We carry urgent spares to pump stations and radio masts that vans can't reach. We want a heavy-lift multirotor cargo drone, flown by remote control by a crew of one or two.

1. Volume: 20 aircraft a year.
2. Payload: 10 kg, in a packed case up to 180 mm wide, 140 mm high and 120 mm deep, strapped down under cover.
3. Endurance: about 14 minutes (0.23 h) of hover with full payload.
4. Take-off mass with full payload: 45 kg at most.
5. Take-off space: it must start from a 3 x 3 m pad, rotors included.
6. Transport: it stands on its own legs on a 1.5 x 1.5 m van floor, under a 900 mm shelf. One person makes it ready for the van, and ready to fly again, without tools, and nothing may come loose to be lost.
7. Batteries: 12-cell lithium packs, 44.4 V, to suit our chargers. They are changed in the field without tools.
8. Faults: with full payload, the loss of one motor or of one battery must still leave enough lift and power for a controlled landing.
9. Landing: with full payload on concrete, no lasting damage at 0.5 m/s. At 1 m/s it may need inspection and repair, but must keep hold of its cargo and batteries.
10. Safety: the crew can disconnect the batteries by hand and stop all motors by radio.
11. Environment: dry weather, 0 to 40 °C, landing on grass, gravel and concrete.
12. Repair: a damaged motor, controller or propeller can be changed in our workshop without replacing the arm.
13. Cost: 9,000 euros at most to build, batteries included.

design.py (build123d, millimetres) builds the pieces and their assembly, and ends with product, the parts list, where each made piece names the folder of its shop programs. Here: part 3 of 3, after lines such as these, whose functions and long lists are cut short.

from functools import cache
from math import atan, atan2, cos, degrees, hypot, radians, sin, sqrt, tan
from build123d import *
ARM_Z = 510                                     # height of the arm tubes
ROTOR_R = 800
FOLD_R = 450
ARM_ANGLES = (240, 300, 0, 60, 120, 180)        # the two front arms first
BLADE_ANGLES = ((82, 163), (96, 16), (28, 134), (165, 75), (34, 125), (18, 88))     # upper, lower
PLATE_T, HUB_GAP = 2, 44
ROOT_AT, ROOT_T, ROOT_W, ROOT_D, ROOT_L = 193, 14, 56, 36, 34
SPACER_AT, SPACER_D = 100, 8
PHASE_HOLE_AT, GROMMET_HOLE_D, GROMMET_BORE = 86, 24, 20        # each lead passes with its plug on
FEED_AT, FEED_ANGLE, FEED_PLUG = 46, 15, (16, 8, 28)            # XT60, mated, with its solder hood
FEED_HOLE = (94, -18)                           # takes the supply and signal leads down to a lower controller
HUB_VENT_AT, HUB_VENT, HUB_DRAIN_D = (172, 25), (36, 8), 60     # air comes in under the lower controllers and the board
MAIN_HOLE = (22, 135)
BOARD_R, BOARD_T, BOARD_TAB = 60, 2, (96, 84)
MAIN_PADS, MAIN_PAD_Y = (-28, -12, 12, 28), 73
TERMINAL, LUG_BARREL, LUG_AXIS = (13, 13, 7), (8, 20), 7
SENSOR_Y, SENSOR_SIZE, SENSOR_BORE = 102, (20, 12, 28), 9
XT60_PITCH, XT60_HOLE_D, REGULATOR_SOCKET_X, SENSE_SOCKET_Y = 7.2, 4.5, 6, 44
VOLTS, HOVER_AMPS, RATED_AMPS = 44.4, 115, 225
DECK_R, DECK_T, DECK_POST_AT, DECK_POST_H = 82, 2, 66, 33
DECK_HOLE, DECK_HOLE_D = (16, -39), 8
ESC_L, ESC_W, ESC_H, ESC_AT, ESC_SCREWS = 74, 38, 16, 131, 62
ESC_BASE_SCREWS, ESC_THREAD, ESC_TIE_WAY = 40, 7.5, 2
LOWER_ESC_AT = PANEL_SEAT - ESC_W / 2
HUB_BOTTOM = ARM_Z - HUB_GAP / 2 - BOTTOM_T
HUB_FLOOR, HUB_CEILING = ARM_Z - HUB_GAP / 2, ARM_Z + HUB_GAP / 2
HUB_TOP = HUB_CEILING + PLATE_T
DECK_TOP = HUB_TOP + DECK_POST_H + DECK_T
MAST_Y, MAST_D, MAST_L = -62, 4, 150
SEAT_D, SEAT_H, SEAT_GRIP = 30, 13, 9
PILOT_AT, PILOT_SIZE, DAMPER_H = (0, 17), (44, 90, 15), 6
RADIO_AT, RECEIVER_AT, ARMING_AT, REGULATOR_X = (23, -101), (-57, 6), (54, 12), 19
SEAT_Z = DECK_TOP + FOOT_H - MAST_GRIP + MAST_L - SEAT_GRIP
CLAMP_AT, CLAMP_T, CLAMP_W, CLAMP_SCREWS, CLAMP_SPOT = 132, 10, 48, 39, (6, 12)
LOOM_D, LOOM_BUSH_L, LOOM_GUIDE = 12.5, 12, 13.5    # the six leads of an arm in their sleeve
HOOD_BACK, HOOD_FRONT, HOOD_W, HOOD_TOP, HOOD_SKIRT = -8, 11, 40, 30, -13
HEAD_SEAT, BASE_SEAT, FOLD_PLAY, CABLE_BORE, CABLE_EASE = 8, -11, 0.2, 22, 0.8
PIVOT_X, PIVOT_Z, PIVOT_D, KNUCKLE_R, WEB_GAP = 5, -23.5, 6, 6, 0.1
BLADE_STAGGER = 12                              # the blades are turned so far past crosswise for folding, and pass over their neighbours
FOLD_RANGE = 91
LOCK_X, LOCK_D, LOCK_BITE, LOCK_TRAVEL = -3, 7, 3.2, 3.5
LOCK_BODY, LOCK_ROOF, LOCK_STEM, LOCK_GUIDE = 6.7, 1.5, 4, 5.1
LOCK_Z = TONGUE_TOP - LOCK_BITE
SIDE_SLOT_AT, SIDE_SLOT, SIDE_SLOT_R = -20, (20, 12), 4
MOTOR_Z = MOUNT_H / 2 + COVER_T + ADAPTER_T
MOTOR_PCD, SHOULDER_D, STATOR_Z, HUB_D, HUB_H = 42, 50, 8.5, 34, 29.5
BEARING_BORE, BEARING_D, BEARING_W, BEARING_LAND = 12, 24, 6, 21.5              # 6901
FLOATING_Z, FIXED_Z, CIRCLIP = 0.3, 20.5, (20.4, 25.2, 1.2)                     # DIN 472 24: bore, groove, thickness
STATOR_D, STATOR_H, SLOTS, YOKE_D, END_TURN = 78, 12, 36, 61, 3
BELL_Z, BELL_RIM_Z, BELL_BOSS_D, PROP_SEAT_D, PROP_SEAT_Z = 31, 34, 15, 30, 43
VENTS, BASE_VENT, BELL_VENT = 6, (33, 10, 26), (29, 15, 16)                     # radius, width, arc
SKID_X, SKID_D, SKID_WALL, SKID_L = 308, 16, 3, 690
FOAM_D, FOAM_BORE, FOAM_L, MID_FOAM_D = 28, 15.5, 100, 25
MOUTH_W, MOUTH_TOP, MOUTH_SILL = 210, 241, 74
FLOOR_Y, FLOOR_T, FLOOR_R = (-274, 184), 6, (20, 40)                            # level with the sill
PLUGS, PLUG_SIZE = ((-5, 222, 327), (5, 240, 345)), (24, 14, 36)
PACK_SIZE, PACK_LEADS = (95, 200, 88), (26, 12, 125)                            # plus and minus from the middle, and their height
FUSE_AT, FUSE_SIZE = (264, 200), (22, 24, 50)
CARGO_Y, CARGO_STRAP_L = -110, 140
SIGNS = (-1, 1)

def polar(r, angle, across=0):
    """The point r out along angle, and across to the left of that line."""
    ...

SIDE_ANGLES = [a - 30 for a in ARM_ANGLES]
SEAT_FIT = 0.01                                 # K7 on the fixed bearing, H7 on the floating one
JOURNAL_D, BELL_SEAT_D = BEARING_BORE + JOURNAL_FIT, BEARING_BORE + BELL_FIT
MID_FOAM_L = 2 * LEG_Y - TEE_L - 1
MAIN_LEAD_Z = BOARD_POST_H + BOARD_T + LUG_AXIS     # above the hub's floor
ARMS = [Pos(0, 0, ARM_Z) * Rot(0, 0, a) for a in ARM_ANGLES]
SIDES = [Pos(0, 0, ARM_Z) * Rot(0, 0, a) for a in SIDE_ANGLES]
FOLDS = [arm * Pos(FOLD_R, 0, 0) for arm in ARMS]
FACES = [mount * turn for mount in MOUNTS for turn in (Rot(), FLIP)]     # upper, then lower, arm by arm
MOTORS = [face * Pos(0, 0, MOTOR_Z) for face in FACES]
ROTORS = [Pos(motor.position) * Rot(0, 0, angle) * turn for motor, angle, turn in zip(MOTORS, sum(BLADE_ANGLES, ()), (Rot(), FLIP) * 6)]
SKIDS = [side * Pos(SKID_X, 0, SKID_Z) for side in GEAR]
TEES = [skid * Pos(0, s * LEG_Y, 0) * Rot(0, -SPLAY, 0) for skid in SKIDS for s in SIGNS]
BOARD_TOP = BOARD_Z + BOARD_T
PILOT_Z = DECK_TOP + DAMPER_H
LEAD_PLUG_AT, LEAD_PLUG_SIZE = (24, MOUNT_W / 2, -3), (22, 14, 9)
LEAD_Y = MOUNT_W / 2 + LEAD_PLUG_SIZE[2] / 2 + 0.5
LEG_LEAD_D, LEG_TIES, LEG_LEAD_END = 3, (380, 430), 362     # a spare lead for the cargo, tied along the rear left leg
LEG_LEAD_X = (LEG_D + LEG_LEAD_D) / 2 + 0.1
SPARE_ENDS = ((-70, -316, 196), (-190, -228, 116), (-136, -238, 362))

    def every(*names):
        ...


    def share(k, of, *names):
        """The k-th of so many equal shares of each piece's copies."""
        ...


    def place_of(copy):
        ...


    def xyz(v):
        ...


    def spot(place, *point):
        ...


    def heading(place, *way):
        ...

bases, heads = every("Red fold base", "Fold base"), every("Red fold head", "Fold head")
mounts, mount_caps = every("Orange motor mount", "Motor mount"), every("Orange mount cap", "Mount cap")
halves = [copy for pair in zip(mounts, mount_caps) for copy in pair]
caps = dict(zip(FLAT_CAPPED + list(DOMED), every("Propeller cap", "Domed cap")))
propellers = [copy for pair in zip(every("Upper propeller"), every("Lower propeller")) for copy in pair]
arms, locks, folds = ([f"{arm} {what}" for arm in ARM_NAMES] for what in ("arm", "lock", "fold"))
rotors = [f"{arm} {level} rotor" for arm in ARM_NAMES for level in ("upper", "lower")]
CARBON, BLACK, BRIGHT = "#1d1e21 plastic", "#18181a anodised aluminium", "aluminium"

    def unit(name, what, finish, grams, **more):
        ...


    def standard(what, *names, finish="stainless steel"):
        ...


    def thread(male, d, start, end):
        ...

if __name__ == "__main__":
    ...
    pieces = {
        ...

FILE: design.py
        **unit("Friction washer", "vulcanised fibre washer 6.2 x 11 x 1.2, lapped to fit", "#3a2420 plastic", 0.1, material="phenolic laminate"),
        **unit("Disc spring", "conical spring washer DIN 6796 5", "stainless steel", 0.7, material="stainless spring steel 301"),
        **unit("Speed controller", "brushless speed controller 12S 60 A, potted on its heat sink, keyed sockets", BLACK, 74,
               threads=[thread(False, 3, (s * ESC_BASE_SCREWS / 2, 0, 0), (s * ESC_BASE_SCREWS / 2, 0, ESC_THREAD)) for s in SIGNS]),
        **unit("Motor plug", "keyed three-pole plug and socket with 3.5 mm bullets, 60 A", "black plastic", 9),
        **unit("Feed plug", "XT60 plug and upright board socket, 60 A", "black plastic", 8),
        **unit("Battery terminal", "M5 press-fit power terminal for boards, 25 pins, 250 A, with its screw and a crimp lug for 6 AWG", "brass", 14),
        **unit("Current sensor", "Hall current sensor module 300 A, 5 V, with a window for the lead", "black plastic", 20),
        **unit("Regulator", "regulator module 60 V to 5 V 5 A", "#8a1c1c plastic", 22),
        **unit("Flight controller", "flight controller 5 V 3 W, 16 outputs, two battery monitor inputs, with gyroscopes, accelerometers and barometer", "#222226 plastic", 75),
        **unit("Damper", "self-adhesive silicone gel damper 12 x 12 x 6", "white plastic", 1, material="silicone"),
        **unit("Receiver", "radio control receiver 5 V", "black plastic", 18),
        **unit("Arming switch", "arming push button with buzzer 5 V", "black plastic", 8),
        **unit("Radio", "telemetry radio 5 V 1 W with whip antenna", "#2b2d31 plastic", 40),
        **unit("GNSS puck", "satellite receiver and compass 5 V", "black plastic", 49),
        **unit("Pack", "lithium polymer battery pack 12S 44.4 V 16 Ah 25C, with protection board and thermistor", "#060606 plastic", 3900),
        **unit("Fuse holder", "in-line fuse holder with cover and 150 A 70 V time-lag fuse", "black plastic", 60),
        **unit("Main plug", "keyed anti-spark battery plug and socket, 180 A continuous, 300 A peak", "#1f4fc0 plastic", 45),
        **unit("Spare plug", "three-pole servo plug", "black plastic", 1),
        **unit("Hub grommet", "rubber grommet 24 x 20 for 2 mm sheet", "black rubber", 2, material="rubber"),
        **unit("Bottom grommet", "rubber grommet 24 x 20 for 3 mm sheet", "black rubber", 2, material="rubber"),
        **unit("Edge trim", "rubber edge trim for 2 mm sheet, 365 long", "black rubber", 7, material="rubber"),
        **unit("Loom bush", "split rubber cable bush 26 x 12.5 x 12", "black rubber", 5, material="rubber"),
        **unit("Loom guide", "split nylon cable bush 26 x 13.5 x 12", "black plastic", 5, material="PA6"),
        **unit("Slot grommet", "oval rubber grommet 20 x 12 for 3 mm sheet", "black rubber", 0.5, material="rubber"),
        **unit("Cable tie", "cable tie 3 x 200", "black plastic", 0.5, material="PA6", flexible=True),
        **unit("Lead tie", "cable tie 3 x 100", "black plastic", 0.2, material="PA6", flexible=True),
        **unit("Leg tie", "cable tie 3 x 100", "black plastic", 0.2, material="PA6", flexible=True),
        **unit("Pack strap", "webbing strap 25 x 700 with buckle", "#060606 plastic", 25, material="fabric"),
        **unit("Cargo strap", "webbing strap 25 x 900 with buckle", "#060606 plastic", 30, material="fabric"),
        **standard("CLINCH M3", "Press nut"),
        **standard("ISO4762 M2x4", "Base pin screw", "Head pin screw"), **standard("ISO7380 M3x5", "Collar pin screw"),
        **standard("ISO7380 M3x6", "Saddle pin screw", "Board screw"), **standard("ISO7380 M3x6", "Tray pin screw", finish="blackened steel"),
        **standard("ISO7380 M3x8", "Deck screw", "Post screw"), **standard("ISO7380 M3x8", "Lower controller screw", "Door screw", finish="blackened steel"),
        **standard("ISO7380 M3x12", "Controller screw", "Hanger screw"), **standard("ISO7380 M3x16", "Fork screw"),
        **standard("ISO7380 M3x10", "Spacer screw", "Clamp screw", finish="blackened steel"), **standard("ISO7380 M3x20", "Propeller screw"),
        **standard("ISO7380 M3x20", "Nose screw", finish="blackened steel"),
        **standard("ISO7380 M4x10", "Shaft screw"), **standard("ISO7380 M5x20", "Pod bolt"),
        **standard("ISO7380 M4x12", "Collar screw", "Bracket screw", finish="blackened steel"),
        **standard("ISO4762 M3x6", "Foot screw"), **standard("ISO4762 M3x10", "Collar pinch screw"),
        **standard("ISO4762 M3x10", "Base pinch screw", "Head pinch screw", "Bracket pinch screw", finish="blackened steel"),
        **standard("ISO4762 M3x16", "Tray clamp screw", "Tee screw"), **standard("ISO4762 M3x20", "Saddle screw", "Clamp bolt"),
        **standard("ISO4762 M4x20", "Motor screw"), **standard("ISO4762 M4x16", "Tray screw"),
        **standard("ISO10511 M3", "Tray clamp nut", "Tee nut", "Door nut"), **standard("ISO10511 M4", "Tray nut"), **standard("ISO7040 M5", "Pivot nut"),
    }

    # ============================================================ bodies, joints and joins
    bodies, joints, stops, springs, drives = {"frame": ["Bottom plate-1"]}, [], [], [], []
    for k, fold in enumerate(FOLDS):
        bodies[arms[k]] = [heads[k], mounts[k], mount_caps[k], *share(k, 6, "Pivot pin", "Disc spring", "Pivot nut", "Lock spring", "Head pinch screw", "Head pin screw",
                           "Outer tube", "Loom bush", "Slot grommet", "Saddle screw", "Saddle pin screw", "Nose screw", "Mount plate", "Motor adapter", "Motor plug", "Lead tie",
                           "Motor screw", "Motor base", "Stator core", "Stator winding", "Bearing outer ring", "Bearing circlip")]
        bodies[locks[k]] = share(k, 6, "Lock pin", "Lock knob")
        crosswise = {rotors[2 * k + i]: (ARM_ANGLES[k] + BLADE_STAGGER + 180 - angle) % 180 - 90 for i, angle in enumerate(BLADE_ANGLES[k])}
        joints += [{"name": folds[k], "type": "hinge", "on": "frame", "moves": arms[k], "at": xyz(spot(fold, PIVOT_X, 0, PIVOT_Z)), "axis": heading(fold, 0, 1, 0),
                    "range": [0, FOLD_RANGE], "after": {locks[k]: LOCK_TRAVEL, **crosswise}, "holds_by": [f"Lock pin-{k + 1}", bases[k]]},
                   {"name": locks[k], "type": "slide", "on": arms[k], "moves": locks[k], "at": xyz(spot(fold, LOCK_X, 0, HOOD_TOP)), "axis": [0, 0, 1], "range": [0, LOCK_TRAVEL]}]
        stops += [{"joint": folds[k], "at": at, "between": [heads[k], bases[k]]} for at in (0, FOLD_RANGE)]
        stops += [{"joint": locks[k], "at": at, "between": [f"Lock pin-{k + 1}", other]} for at, other in ((0, bases[k]), (LOCK_TRAVEL, heads[k]))]
        springs.append({"copy": f"Lock spring-{k + 1}", "from": [arms[k], xyz(spot(fold, LOCK_X, 0, HOOD_TOP - LOCK_ROOF))],
                        "to": [locks[k], xyz(spot(fold, LOCK_X, 0, LOCK_Z + LOCK_BODY))]})
    for k, rotor in enumerate(ROTORS):
        bodies[rotors[k]] = [propellers[k], caps[k], *share(k, 12, "Bell", "Magnet ring", "Motor shaft", "Shaft washer", "Shaft screw", "Bearing inner ring",
                             "Bearing spacer", "Propeller screw")]
        joints.append({"name": rotors[k], "type": "hinge", "on": arms[k // 2], "moves": rotors[k], "at": xyz(rotor.position), "axis": [0, 0, 1]})
        # Direct drive: 0.095 N m/A gives 2.5 N m at 26 A and 4 N m at 42 A in the winding (22 and 35 kPa in the air gap); 100 rpm/V gives 4400 rpm
        drives.append({"joint": rotors[k], "by": [f"Stator core-{k + 1}", f"Magnet ring-{k + 1}"], "rated": 2.5, "peak": 4, "speed": 26400, "brake": False})

    def pairs(how, many, few):
        """Joins each of many to its share of few."""
        return [[copy, few[i * len(few) // len(many)], how] for i, copy in enumerate(many)]

    # Every screw in a metal thread, and each lock knob, is set with medium threadlocker; the loose nuts are locknuts.
    joins = [
        *pairs("clamp", every("Root collar"), every("Inner tube")), *pairs("clamp", bases, every("Inner tube")),
        *pairs("clamp", every("Root clamp"), every("Inner tube")), *pairs("clamp", heads, every("Outer tube")),
        *pairs("clamp", halves, every("Outer tube")), *pairs("glue", every("Loom bush"), every("Outer tube")),
        *pairs("glue", every("Loom guide"), every("Inner tube")),
        *pairs("glue", every("Pivot bush"), bases), *pairs("glue", every("Friction washer"), bases), *pairs("glue", every("Lock knob"), every("Lock pin")),
        *pairs("glue", every("Motor plug")[0::2], mount_caps), *pairs("glue", every("Motor plug")[1::2], mounts),
        *pairs("glue", every("Stator core"), every("Motor base")), *pairs("press", every("Bearing outer ring")[1::2], every("Motor base")),
        *pairs("snap", every("Bearing circlip"), every("Motor base")),
        *pairs("press", every("Bearing inner ring"), every("Motor shaft")), *pairs("press", every("Motor shaft"), every("Bell")),
        *pairs("glue", every("Magnet ring"), every("Bell")), *pairs("press", every("Press nut"), ["Top plate-1"]),
        *pairs("solder", every("Feed plug"), ["Power board-1"]), *pairs("press", every("Battery terminal"), ["Power board-1"]),
        *pairs("glue", every("Current sensor"), ["Bottom plate-1"]),
        *pairs("tie", every("Cable tie"), every("Side panel")), *pairs("tie", every("Cable tie"), every("Speed controller")[6:]),
        ["Radio-1", "Top plate-1", "glue"], *pairs("glue", every("Regulator", "Damper", "Receiver", "Arming switch"), ["Deck-1"]),
        *pairs("glue", every("Damper"), ["Flight controller-1"]), *pairs("glue", every("Mast foot", "Antenna seat"), ["Mast-1"]),
        ["GNSS puck-1", "Antenna seat-1", "glue"],
        *pairs("clamp", every("Leg bracket"), every("Leg")), *pairs("clamp", every("Tray clamp"), every("Leg")), *pairs("tie", every("Leg tie"), ["Leg-1"]),
        *pairs("glue", every("Leg bracket"), every("Leg")), *pairs("glue", every("Skid tee"), every("Leg")), *pairs("clamp", every("Skid tee"), every("Skid")),
        *pairs("press", every("Skid foot"), every("Skid")), *pairs("press", every("Skid sleeve"), every("Skid")), *pairs("glue", every("Skid plug"), ["Skid-2"]),
        *pairs("glue", every("Seam strip", "Bulkhead", "Pod bottom"), ["Pod top-1"]), *pairs("glue", every("Seam strip", "Pod frame"), ["Pod bottom-1"]),
        *pairs("glue", every("Pod frame", "Bulkhead"), ["Floor bearer-1"]), *pairs("glue", every("Backing plate"), ["Pod frame-2", "Pod frame-1"] * 2),
        *pairs("tie", every("Pack strap", "Cargo strap"), ["Floor bearer-1"]), *pairs("tie", every("Pack strap"), every("Pack")),
    ]

    # ============================================================ cables
    def cable(d, finish, *way):
        """A cable along corners, each a point or (body, point), rounded to a little over three diameters."""
        way = [(w[0], Vector(w[1])) if isinstance(w, tuple) and isinstance(w[0], str) else ("frame", Vector(w)) for w in way]
        runs = [(b - a).normalized() for (_, a), (_, b) in zip(way, way[1:])]
        through = [(*way[0], runs[0])]
        for (body, p), before, after in zip(way[1:], runs, runs[1:]):
            turn = radians(before.get_angle(after))
            back = 3.2 * d * tan(turn / 2)
            if turn > 0.5:
                middle = p + (after - before).normalized() * back * tan(turn / 4)
                through += [(body, p - before * back, before), (body, middle, (before + after).normalized()), (body, p + after * back, after)]
            else:
                through.append((body, p, (before + after).normalized()))
        through.append((*way[-1], runs[-1]))
        kept = [a for a, b in zip(through, through[1:]) if (a[1] - b[1]).length > 1.5] + through[-1:]
        return {"d": d, "finish": finish, "through": [[body, xyz(p), xyz(t)] for body, p, t in kept]}

    RED, DARK, WHITE = "#c8261e rubber", "black rubber", "white rubber"
    # Supply: two 12S packs in parallel, 44.4 V (50.4 full). Each has its own 6 AWG pair, 150 A time-lag fuse, main plug (the hand-pulled
    #   disconnect), current sensor and pair of terminals on the power board. In all, hover takes 115 A, the rated torque 225 A, and the
    #   peak torque 455 A for ten seconds: 58, 113 and 228 A a pack. One pack alone holds the hover.
    # Monitor: both current sensors and the board's voltage divider report to the flight controller, which counts the charge, warns,
    #   and returns or lands on a low battery.
    # Motors: the board feeds each of the twelve 60 A controllers through its own 40 A fuse, an XT60 plug and 12 AWG (38 A peak); three 14 AWG
    #   leads (42 A peak) run through the tubes and the fold to the motor's plug. The controllers on top drive the upper motors, those under
    #   the top plate the lower ones. There are no brakes or encoders: the controllers sense the windings.
    #   The plug halves of the signal leads are not drawn: each lead ends at its socket
    # Folds: an arm's six leads pass the fold in a stiff braided sleeve that is fast in the outer tube and slides in a bush in the inner one.
    #   A loop in the hub gives each lead 65 mm or more, of which the fold takes 42
    # 5 V: two 5 A regulators, each fed from the board through a 2 A fuse, supply the flight controller independently;
    #   it supplies receiver, radio, current sensors and GNSS puck.
    # Stop: the arming button and the receiver's stop channel cut all twelve signals at the flight controller, and a controller without a signal stops.
    #   The button only permits arming: the rotors start by radio, after the hand is clear.
    cables = []
    top_z, loop_z, inner_z, plug_top = HUB_TOP - ARM_Z + 6, 12, HUB_GAP / 2 - 6, BOARD_TOP + FEED_PLUG[2] - ARM_Z
    upper_face, lower_face = ESC_AT - ESC_W / 2 + 0.8, LOWER_ESC_AT - ESC_W / 2 + 0.8
    loop_at, loop_w, before_fold, after_fold = BOARD_R + 4, 24, BASE_SEAT, HEAD_SEAT + LOOM_BUSH_L
    for k, (arm, side, fold) in enumerate(zip(ARMS, SIDES, FOLDS)):
        for o in (-1, 0, 1):
            z = 3.4 * o
            upper = [spot(side, ESC_AT + 4 * o, ESC_L / 2 + 3, top_z), spot(side, ESC_AT + 4 * o, ESC_L / 2 + 22, top_z + 3),
                     *[spot(arm, *p) for p in ((PHASE_HOLE_AT + 2 + z, 2, top_z + 8 - z), (PHASE_HOLE_AT + 2 + z, 2, loop_z - z), (loop_at, 2, loop_z - z),
                                               (loop_at, loop_w, loop_z - z), (80, loop_w, loop_z - z), (108, 2, 5 - z), (CLAMP_AT, 2, -z))]]
            lower = [spot(side, LOWER_ESC_AT + 4 * o, ESC_L / 2 + 3, inner_z), spot(side, LOWER_ESC_AT + 4 * o, ESC_L / 2 + 21, loop_z + 2 + z),
                     *[spot(arm, *p) for p in ((loop_at, -loop_w - 2, loop_z + z), (loop_at, -2, loop_z + z), (84, -2, loop_z + z), (112, -2, 2 + z), (CLAMP_AT, -2, z))]]
            for level, (start, finish) in enumerate(((upper, RED), (lower, DARK))):
                face, (x, _, plug_z) = FACES[2 * k + level], LEAD_PLUG_AT
                outer = [(FOLD_R - ROTOR_R + after_fold, 2, -z), (SIDE_SLOT_AT - 5, 2, -z), (SIDE_SLOT_AT - 3, LEAD_Y + 1, -z), (-2, LEAD_Y, plug_z - z),
                         (x - LEAD_PLUG_SIZE[0] / 2, LEAD_Y, plug_z - z)]
                cables.append(cable(3.2, finish, *start, spot(face, FOLD_R - ROTOR_R + before_fold, 2, -z), *[(arms[k], spot(face, *p)) for p in outer]))
                lead_x, lead_y = polar(BASE_VENT[0], 60)
                lead_y -= 3 * o
                loop = [(x + LEAD_PLUG_SIZE[0] / 2, LEAD_Y, plug_z - z), (47 + o, LEAD_Y, plug_z - z), (47 + o, lead_y + 2, 16), (lead_x, lead_y, 16),
                        (lead_x, lead_y, MOTOR_Z + STATOR_Z - END_TURN)]
                cables.append(cable(2.6, DARK, *[(arms[k], spot(face, *p)) for p in loop]))
        cables.append(cable(LOOM_D, DARK, spot(arm, CLAMP_AT + 10, 0, 0), spot(fold, before_fold, 0, 0), (arms[k], spot(fold, after_fold, 0, 0))))
        for s, finish in zip(SIGNS, (RED, DARK)):
            r, across, over = FEED_AT + s * XT60_PITCH / 2, s * XT60_PITCH / 2, top_z + 10 - 2 * s
            u, v = polar(r, FEED_ANGLE)
            cables.append(cable(3.6, finish, spot(side, u, v, plug_top), spot(side, u, v, over), spot(side, 85, across, over), spot(side, 102, across, top_z),
                                spot(side, upper_face, across, top_z)))
            u, v = FEED_HOLE[0] + 1, FEED_HOLE[1] + across
            cables.append(cable(3.6, finish, spot(side, *polar(r, -FEED_ANGLE), plug_top), spot(side, *polar(r, -FEED_ANGLE), over), spot(side, u, v, over),
                                spot(side, u, v, inner_z - 2), spot(side, lower_face, v, inner_z - 2)))
        x, y = polar(1, SIDE_ANGLES[k])
        for level in (0, 1):
            socket_at = Vector(PILOT_AT[0] + 14 * x + 3 * level - 1.5, PILOT_AT[1] + (36 if y > 0 else -36), PILOT_Z + PILOT_SIZE[2] + 3)
            u, v, z, face_at = (FEED_HOLE[0] - 6, FEED_HOLE[1], inner_z - 2, lower_face) if level else (104, -23, top_z, upper_face)
            cables.append(cable(1.8, WHITE, socket_at, socket_at + (0, 0, 9), spot(side, u, v, DECK_TOP - ARM_Z + 16), spot(side, u, v, z), spot(side, face_at, v, z)))
    lead_z, fuse_y = HUB_FLOOR + MAIN_LEAD_Z, FUSE_AT[0]
    for s, (x, y, z), pads in zip(SIGNS, PLUGS, (MAIN_PADS[:2], MAIN_PADS[:1:-1])):
        for pole, pad, pack_x, finish in zip((1, -1), pads, PACK_LEADS, (RED, DARK)):
            at_plug, at_hole, at_pack = x + 4.5 * s * pole, s * (MAIN_HOLE[0] + 4 * pole), s * (pack_x if pole > 0 else pack_x - 4)
            cables.append(cable(7.5, finish, (pad, MAIN_PAD_Y + LUG_BARREL[1], lead_z), (pad, SENSOR_Y + 7, lead_z), (at_hole, MAIN_HOLE[1] + 1, lead_z),
                                (at_hole, MAIN_HOLE[1] + 1, HUB_BOTTOM - 18), (at_plug, y - 45, 430), (at_plug, y, z + 45), (at_plug, y, z + PLUG_SIZE[2] / 2)))
            from_pack = [(at_pack, FLOOR_Y[1], PACK_LEADS[2]), (at_pack, fuse_y, PACK_LEADS[2])]
            to_plug = [(at_pack, fuse_y, 238), (at_plug, y, 290), (at_plug, y, z - PLUG_SIZE[2] / 2)]
            if pole > 0:
                cables += [cable(7.5, finish, *from_pack, (at_pack, fuse_y, FUSE_AT[1] - FUSE_SIZE[2] / 2)),
                           cable(7.5, finish, (at_pack, fuse_y, FUSE_AT[1] + FUSE_SIZE[2] / 2), *to_plug)]
            else:
                cables.append(cable(7.5, finish, *from_pack, *to_plug))
    pilot_front, pilot_back, pilot_mid = PILOT_AT[1] - PILOT_SIZE[1] / 2, PILOT_AT[1] + PILOT_SIZE[1] / 2, PILOT_Z + PILOT_SIZE[2] / 2
    under_deck = DECK_TOP - DECK_T - 6

    def monitor_lead(x, *start):
        """Up through the opening in the top plate, and round the back of the deck."""
        return cable(2, WHITE, *start, (x, SENSE_SOCKET_Y, under_deck - 6), (x, DECK_R + 8, under_deck - 6), (x, DECK_R + 8, pilot_mid), (x, pilot_back, pilot_mid))

    cables.append(monitor_lead(0, (0, SENSE_SOCKET_Y, BOARD_TOP)))
    for s in SIGNS:
        x, z = s * MAIN_PADS[-1], HUB_CEILING - 3.5
        cables.append(monitor_lead(3 * s, (x, SENSOR_Y, HUB_FLOOR + SENSOR_SIZE[2]), (x, SENSOR_Y, z), (3 * s, SENSE_SOCKET_Y + 18, z), (3 * s, SENSE_SOCKET_Y, z)))
        for y, finish in ((-1.25, RED), (1.25, DARK)):
            x = s * REGULATOR_SOCKET_X
            cables.append(cable(1.6, finish, (x, y, BOARD_TOP), (x, y, HUB_CEILING), (s * REGULATOR_X, y, under_deck - 12), (s * REGULATOR_X, y, under_deck - 6)))
        x = s * DECK_HOLE[0]
        cables.append(cable(2.4, RED, (x, -20, under_deck), (x, DECK_HOLE[1], under_deck), (x, DECK_HOLE[1], pilot_mid), (x, pilot_front, pilot_mid)))
    cables += [
        cable(2, WHITE, (RECEIVER_AT[0] + 15, RECEIVER_AT[1], pilot_mid - 4), (-PILOT_SIZE[0] / 2, RECEIVER_AT[1], pilot_mid - 4)),
        cable(2, RED, (ARMING_AT[0] - 11, ARMING_AT[1], PILOT_Z + 2), (PILOT_SIZE[0] / 2, ARMING_AT[1], PILOT_Z + 2)),
        cable(2, WHITE, (RADIO_AT[0] + 9, RADIO_AT[1], HUB_TOP + 14), (RADIO_AT[0] + 9, RADIO_AT[1], pilot_mid + 4), (38, -15, pilot_mid), (PILOT_SIZE[0] / 2, -15, pilot_mid)),
        cable(4, DARK, (20, MAST_Y, SEAT_Z + SEAT_H), (20, MAST_Y, SEAT_Z - 4), (38, MAST_Y + 4, 682), (16, MAST_Y - 2, 660), (-6, MAST_Y - 14, 650), (-10, MAST_Y + 14, 638),
              (36, MAST_Y + 8, 617), (8, MAST_Y + 16, 600), (6, MAST_Y + 20, pilot_mid), (6, pilot_front, pilot_mid)),
    ]

    side, socket_at = SIDES[SIDE_ANGLES.index(150)], Vector(-PILOT_SIZE[0] / 2, pilot_back - 8, pilot_mid)
    u, v = FEED_HOLE[0] - 2, FEED_HOLE[1] + 7.5
    cables.append(cable(LEG_LEAD_D, DARK, socket_at, socket_at + (-16, 0, 0), spot(side, u, v, pilot_mid - ARM_Z), spot(side, u, v, -8), spot(side, SPACER_AT + 14, v, -8),
                        spot(side, SPACER_AT + 38, HUB_VENT_AT[1], -8), spot(side, *HUB_VENT_AT, -8), spot(side, *HUB_VENT_AT, -45), spot(TEES[0], LEG_LEAD_X + 4, 0, 452),
                        *[spot(TEES[0], LEG_LEAD_X, 0, z) for z in (LEG_TIES[1] + 8, *LEG_TIES[::-1], LEG_LEAD_END)]))

    def spare_lead(k, hang, strand):
        """One strand of a spare servo lead: from the flight controller, wound round the front left arm, then hanging twisted."""
        arm, r, start = ARMS[0], ROOT_D / 2 + 2.8, ROOT_AT + 7 + 25 * k + 2.2 * strand
        socket_at = Vector(-PILOT_SIZE[0] / 2, pilot_front + 5 + 4 * k + 2 * strand, pilot_mid)
        lead = cable(2, ("#e8822a rubber", "#5a2a18 rubber")[strand], socket_at, socket_at + (-14, 0, 0), spot(arm, 100, -2 * k, pilot_mid - ARM_Z),
                     spot(arm, 160, -6 - 2 * k, 34), spot(arm, start - 2, -12, 33), spot(arm, start, -r, 6))
        turns = [spot(arm, start + 1.1 * i, *polar(r, 180 + 45 * i)) for i in range(1, 17)]
        line = Spline(turns[-1], *hang, SPARE_ENDS[k], tangents=[(0, 0, -1), (0, 0, -1)])
        steps = round(line.length / 8)
        twist = [line.position_at(i / steps) + Vector(*polar(1.3, 90 * i + 180 * strand), 0) for i in range(2, steps + 1)]
        points = [Vector(lead["through"][-1][1]), *turns, *twist]
        lead["through"][-1:] = [["frame", xyz(p), xyz((b - a).normalized())] for a, p, b in zip(points, points[1:], points[2:] + points[-1:])]
        return lead

    hangs = ([(-130, -240, 380), (-112, -270, 275)], [(-146, -240, 380), (-170, -244, 230), (-186, -234, 160)], [(-142, -240, 420)])
    cables += [spare_lead(k, hang, strand) for k, hang in enumerate(hangs) for strand in (0, 1)]

    # ============================================================ order of assembly
    def put(names, way=(0, 0, 1), travel=30, frame=None):
        """Steps for copies that come from that way in their own frame, or in the frame given; those that come the same way share a step."""
        steps = {}
        for copy in names:
            steps.setdefault(tuple(heading(frame or place_of(copy), *way)), []).append(copy)
        return [{"put": group, "from": list(toward), "travel": travel} for toward, group in steps.items()]

    def built_aside(name, first, steps, toward, travel):
        return [{"group": name, "steps": [{"put": [first]}, *steps]}, {"put": ["@" + name], "from": toward, "travel": travel}]

    def above(names, travel=30):
        return put(names, (0, 0, 1), travel, Location())

    def below(names, travel=30):
        return put(names, (0, 0, -1), travel, Location())

    def wound(names, how="wound"):
        return [{"put": names, "in_place": how}]

    OUT, UNDER = (1, 0, 0), (0, 0, -1)
    order = [{"put": ["Bottom plate-1"]}, *above(every("Bottom grommet"), 10), *above(every("Hub spacer", "Board post", "Root collar", "Root clamp", "Current sensor")),
             *below(every("Leg bracket")), *put(share(0, 2, "Spacer screw", "Collar screw") + every("Post screw", "Bracket screw") + every("Clamp screw")[:12]),
             *built_aside("board", "Power board-1", above(every("Feed plug", "Battery terminal"), 10), [0, 0, 1], 40), *put(every("Board screw")),
             *put(every("Inner tube"), OUT, 130), *put(every("Loom guide"), travel=20), *put(every("Collar pin screw", "Collar pinch screw", "Clamp bolt"))]
    order += built_aside("hub lid", "Top plate-1", [*below(every("Press nut"), 10), *above(every("Hub grommet", "Edge trim", "Deck post"), 10),
                                                    *put(share(0, 2, "Deck screw"))], [0, 0, 1], 30)
    order += [*above(every("Speed controller")[:6]), *put(every("Controller screw") + share(1, 2, "Spacer screw", "Collar screw") + every("Clamp screw")[12:])]
    for k, side in enumerate(SIDES):
        order += put([f"Speed controller-{k + 7}"], OUT, 50, side)
    order += [*put(every("Lower controller screw")), *put(every("Side panel"), travel=10), *wound(every("Cable tie"), "tied"),
              *put(every("Leg"), (-1, 0, 0), 50), *put(every("Bracket pinch screw"))]
    for k, tee in enumerate(TEES):
        order += put([f"Tray clamp-{k + 1}"], UNDER, 340, tee)
    order += [*put(every("Tray pin screw", "Tray clamp screw")), *put(every("Tray clamp nut")),
              *built_aside("tray", "Tray-1", [*below(every("Hanger block")), *put(every("Hanger screw"))], [0, 0, -1], 320),
              *put(every("Tray screw")), *put(every("Tray nut"), travel=10)]
    for k, skid in enumerate(SKIDS):
        steps = put([f"Skid sleeve-{k + 1}"], OUT, SKID_L / 2 + MID_FOAM_L)
        for s, tee, foot in zip(SIGNS, share(k, 2, "Skid tee"), share(k, 2, "Skid foot")):
            steps += put([tee], (0, s, 0), SKID_L / 2, skid) + put([foot], (0, s, 0), FOAM_L + 10, skid)
        order += built_aside(f"skid {k + 1}", f"Skid-{k + 1}", steps + put(every("Skid plug") * k), heading(TEES[2 * k], *UNDER), 50)
    order += [*put(every("Tee screw")), *put(every("Tee nut"), travel=10),
              *[{"group": f"pod frame {k + 1}", "steps": [{"put": [f"Pod frame-{k + 1}"]}, *below(every("Backing plate")[1 - k::2], 20)]} for k in range(2)],
              {"group": "pod lid", "steps": [{"put": ["Pod top-1"]}, *put(["Door screw-1"]), *put(["Door nut-1"], travel=10)]},
              {"group": "pod", "steps": [{"put": ["Pod bottom-1"]}, *put(every("Door screw")[1:]), *put(every("Door nut")[1:], travel=10),
                                         *[{"put": [f"@pod frame {k + 1}"], "from": [0, 0, 1], "travel": 110} for k in range(2)],
                                         {"put": ["Floor bearer-1"], "path": [[0, 0, 10], [0, -520, 0]]}, *wound(every("Cargo strap", "Pack strap"), "threaded"),
                                         *put(every("Seam strip")), *above(["Bulkhead-1"], 100), {"put": ["@pod lid"], "from": [0, 0, 1], "travel": 130},
                                         *above(every("Pod fork")), *put(every("Fork screw"))]},
              {"put": ["@pod"], "path": [[0, 0, -20], [0, -650, 0]]}, *put(every("Pod bolt")), *put(every("Pack"), (0, 1, 0), 280)]
    for k, fold in enumerate(FOLDS):
        order += built_aside(f"fold base {k + 1}", bases[k], put(share(k, 6, "Pivot bush"), UNDER, 15) + put(share(k, 6, "Friction washer"), travel=10), heading(fold, *OUT), 50)
        order += built_aside(f"fold head {k + 1}", heads[k], [*below([f"Lock spring-{k + 1}"], 50), *below([f"Lock pin-{k + 1}"], 60), *above([f"Lock knob-{k + 1}"])], [0, 0, 1], 65)
        order += built_aside(f"outer tube {k + 1}", f"Outer tube-{k + 1}", put([f"Loom bush-{k + 1}"], UNDER, 20), heading(fold, *OUT), 50)
    order += [*put(every("Pivot pin"), travel=55), *put(every("Disc spring"), travel=12), *put(every("Pivot nut"), travel=12),
              *put(every("Base pin screw", "Head pin screw", "Base pinch screw", "Head pinch screw"))]
    for k, motor in enumerate(MOTORS):
        def own(*names):
            return share(k, 12, *names)
        outward, inward = heading(motor, 0, 0, 1), heading(motor, *UNDER)
        bearings = [{"put": list(rings), "from": way, "travel": 15} for *rings, way in zip(own("Bearing outer ring"), own("Bearing inner ring"), (inward, outward))]
        order.append({"group": f"rotor {k + 1}", "steps": [{"put": own("Bell")}, *put(own("Motor shaft"), travel=55), *put(own("Magnet ring"), UNDER, 40)]})
        order.append({"group": f"motor {k + 1}", "steps": [
            {"put": own("Motor base")}, bearings[1], *put(own("Bearing circlip"), travel=10), *put(own("Bearing spacer"), UNDER), bearings[0],
            {"put": own("Stator core", "Stator winding"), "from": outward, "travel": 30}, {"put": [f"@rotor {k + 1}"], "from": outward, "travel": 40},
            *put(own("Shaft washer")), *put(own("Shaft screw")), *put(own("Motor adapter"), UNDER), *put(own("Mount plate"), UNDER), *put([halves[k]], UNDER),
            *put(own("Motor screw"))]})
    order += [*[{"put": [f"@motor {k + 1}"], "from": [0, 0, -1], "travel": 30} for k in range(1, 12, 2)], *above(every("Slot grommet"), 15),
              *[{"put": [f"@motor {k + 1}"], "from": [0, 0, 1], "travel": 30} for k in range(0, 12, 2)],
              *put(every("Saddle screw", "Saddle pin screw")), *put(every("Nose screw"), travel=70), *put(every("Motor plug")), *wound(every("Lead tie"), "tied"),
              *above(every("Radio")),
              *built_aside("deck", "Deck-1", [*above(["Mast foot-1"]), *put(every("Foot screw", "Regulator"))], [0, 0, 1], 30), *put(share(1, 2, "Deck screw")),
              *above(every("Damper", "Receiver", "Arming switch", "Mast")), *above(every("Flight controller", "Antenna seat")), *above(["GNSS puck-1"]),
              *above(every("Main plug", "Fuse holder", "Spare plug"), 15), *wound(every("Leg tie"), "tied"),
              *above(every("Upper propeller")), *below(every("Lower propeller")), *put(list(caps.values())), *put(every("Propeller screw"))]

    show = [{"move": {name: value for joint in joints for name, value in joint.get("after", {}).items()}, "seconds": 0.6},
            {"move": dict.fromkeys(folds, FOLD_RANGE), "seconds": 1.2}, {"move": dict.fromkeys(folds, 0), "seconds": 1.2},
            {"move": dict.fromkeys(locks, 0), "seconds": 0.3},
            {"move": {name: 1440 * (1 if k % 2 else -1) for k, name in enumerate(rotors)}, "seconds": 3.5, "steady": True}]

    # ============================================================ fits of the motor
    ISO_286 = {"12 k5": (12.001, 12.009), "12 s6": (12.028, 12.039), "24 H7": (24, 24.021), "24 K7": (23.985, 24.006)}

    def fit(name, drawn, z):
        return {"at": [drawn / 2, 0, z], "size": [round(limit - drawn, 3) for limit in ISO_286[name]], "ra": 0.8}

    floating, fixed = FLOATING_Z + BEARING_W / 2, FIXED_Z + BEARING_W / 2
    tolerances = {"Motor shaft": {"features": [fit("12 k5", JOURNAL_D, floating), fit("12 k5", JOURNAL_D, fixed), fit("12 s6", BELL_SEAT_D, BELL_RIM_Z)]},
                  "Motor base": {"features": [fit("24 H7", BEARING_D + SEAT_FIT, floating), fit("24 K7", BEARING_D - SEAT_FIT, fixed)]}}

    product = {
        "name": "Six-arm coaxial cargo multirotor", "yearly": 20, "pieces": pieces, "bodies": bodies, "joins": joins, "joints": joints, "stops": stops,
        "springs": springs, "drives": drives, "cables": cables, "order": order, "show": show, "balances": True, "tolerances": tolerances,
        "tools": [{"on": "Floor bearer-1", "at": [0, CARGO_Y, MOUTH_SILL], "payload_kg": 10}],
        "carries": [{"on": ["Floor bearer-1"], "newtons": 100}],
        # 25 kg ready to fly is an estimate, 17 kg empty and 8 kg of packs
        "spec": {"grams": 25000, "volts": VOLTS, "watts": round(VOLTS * HOVER_AMPS, -2), "run_hours": 0.23},
    }
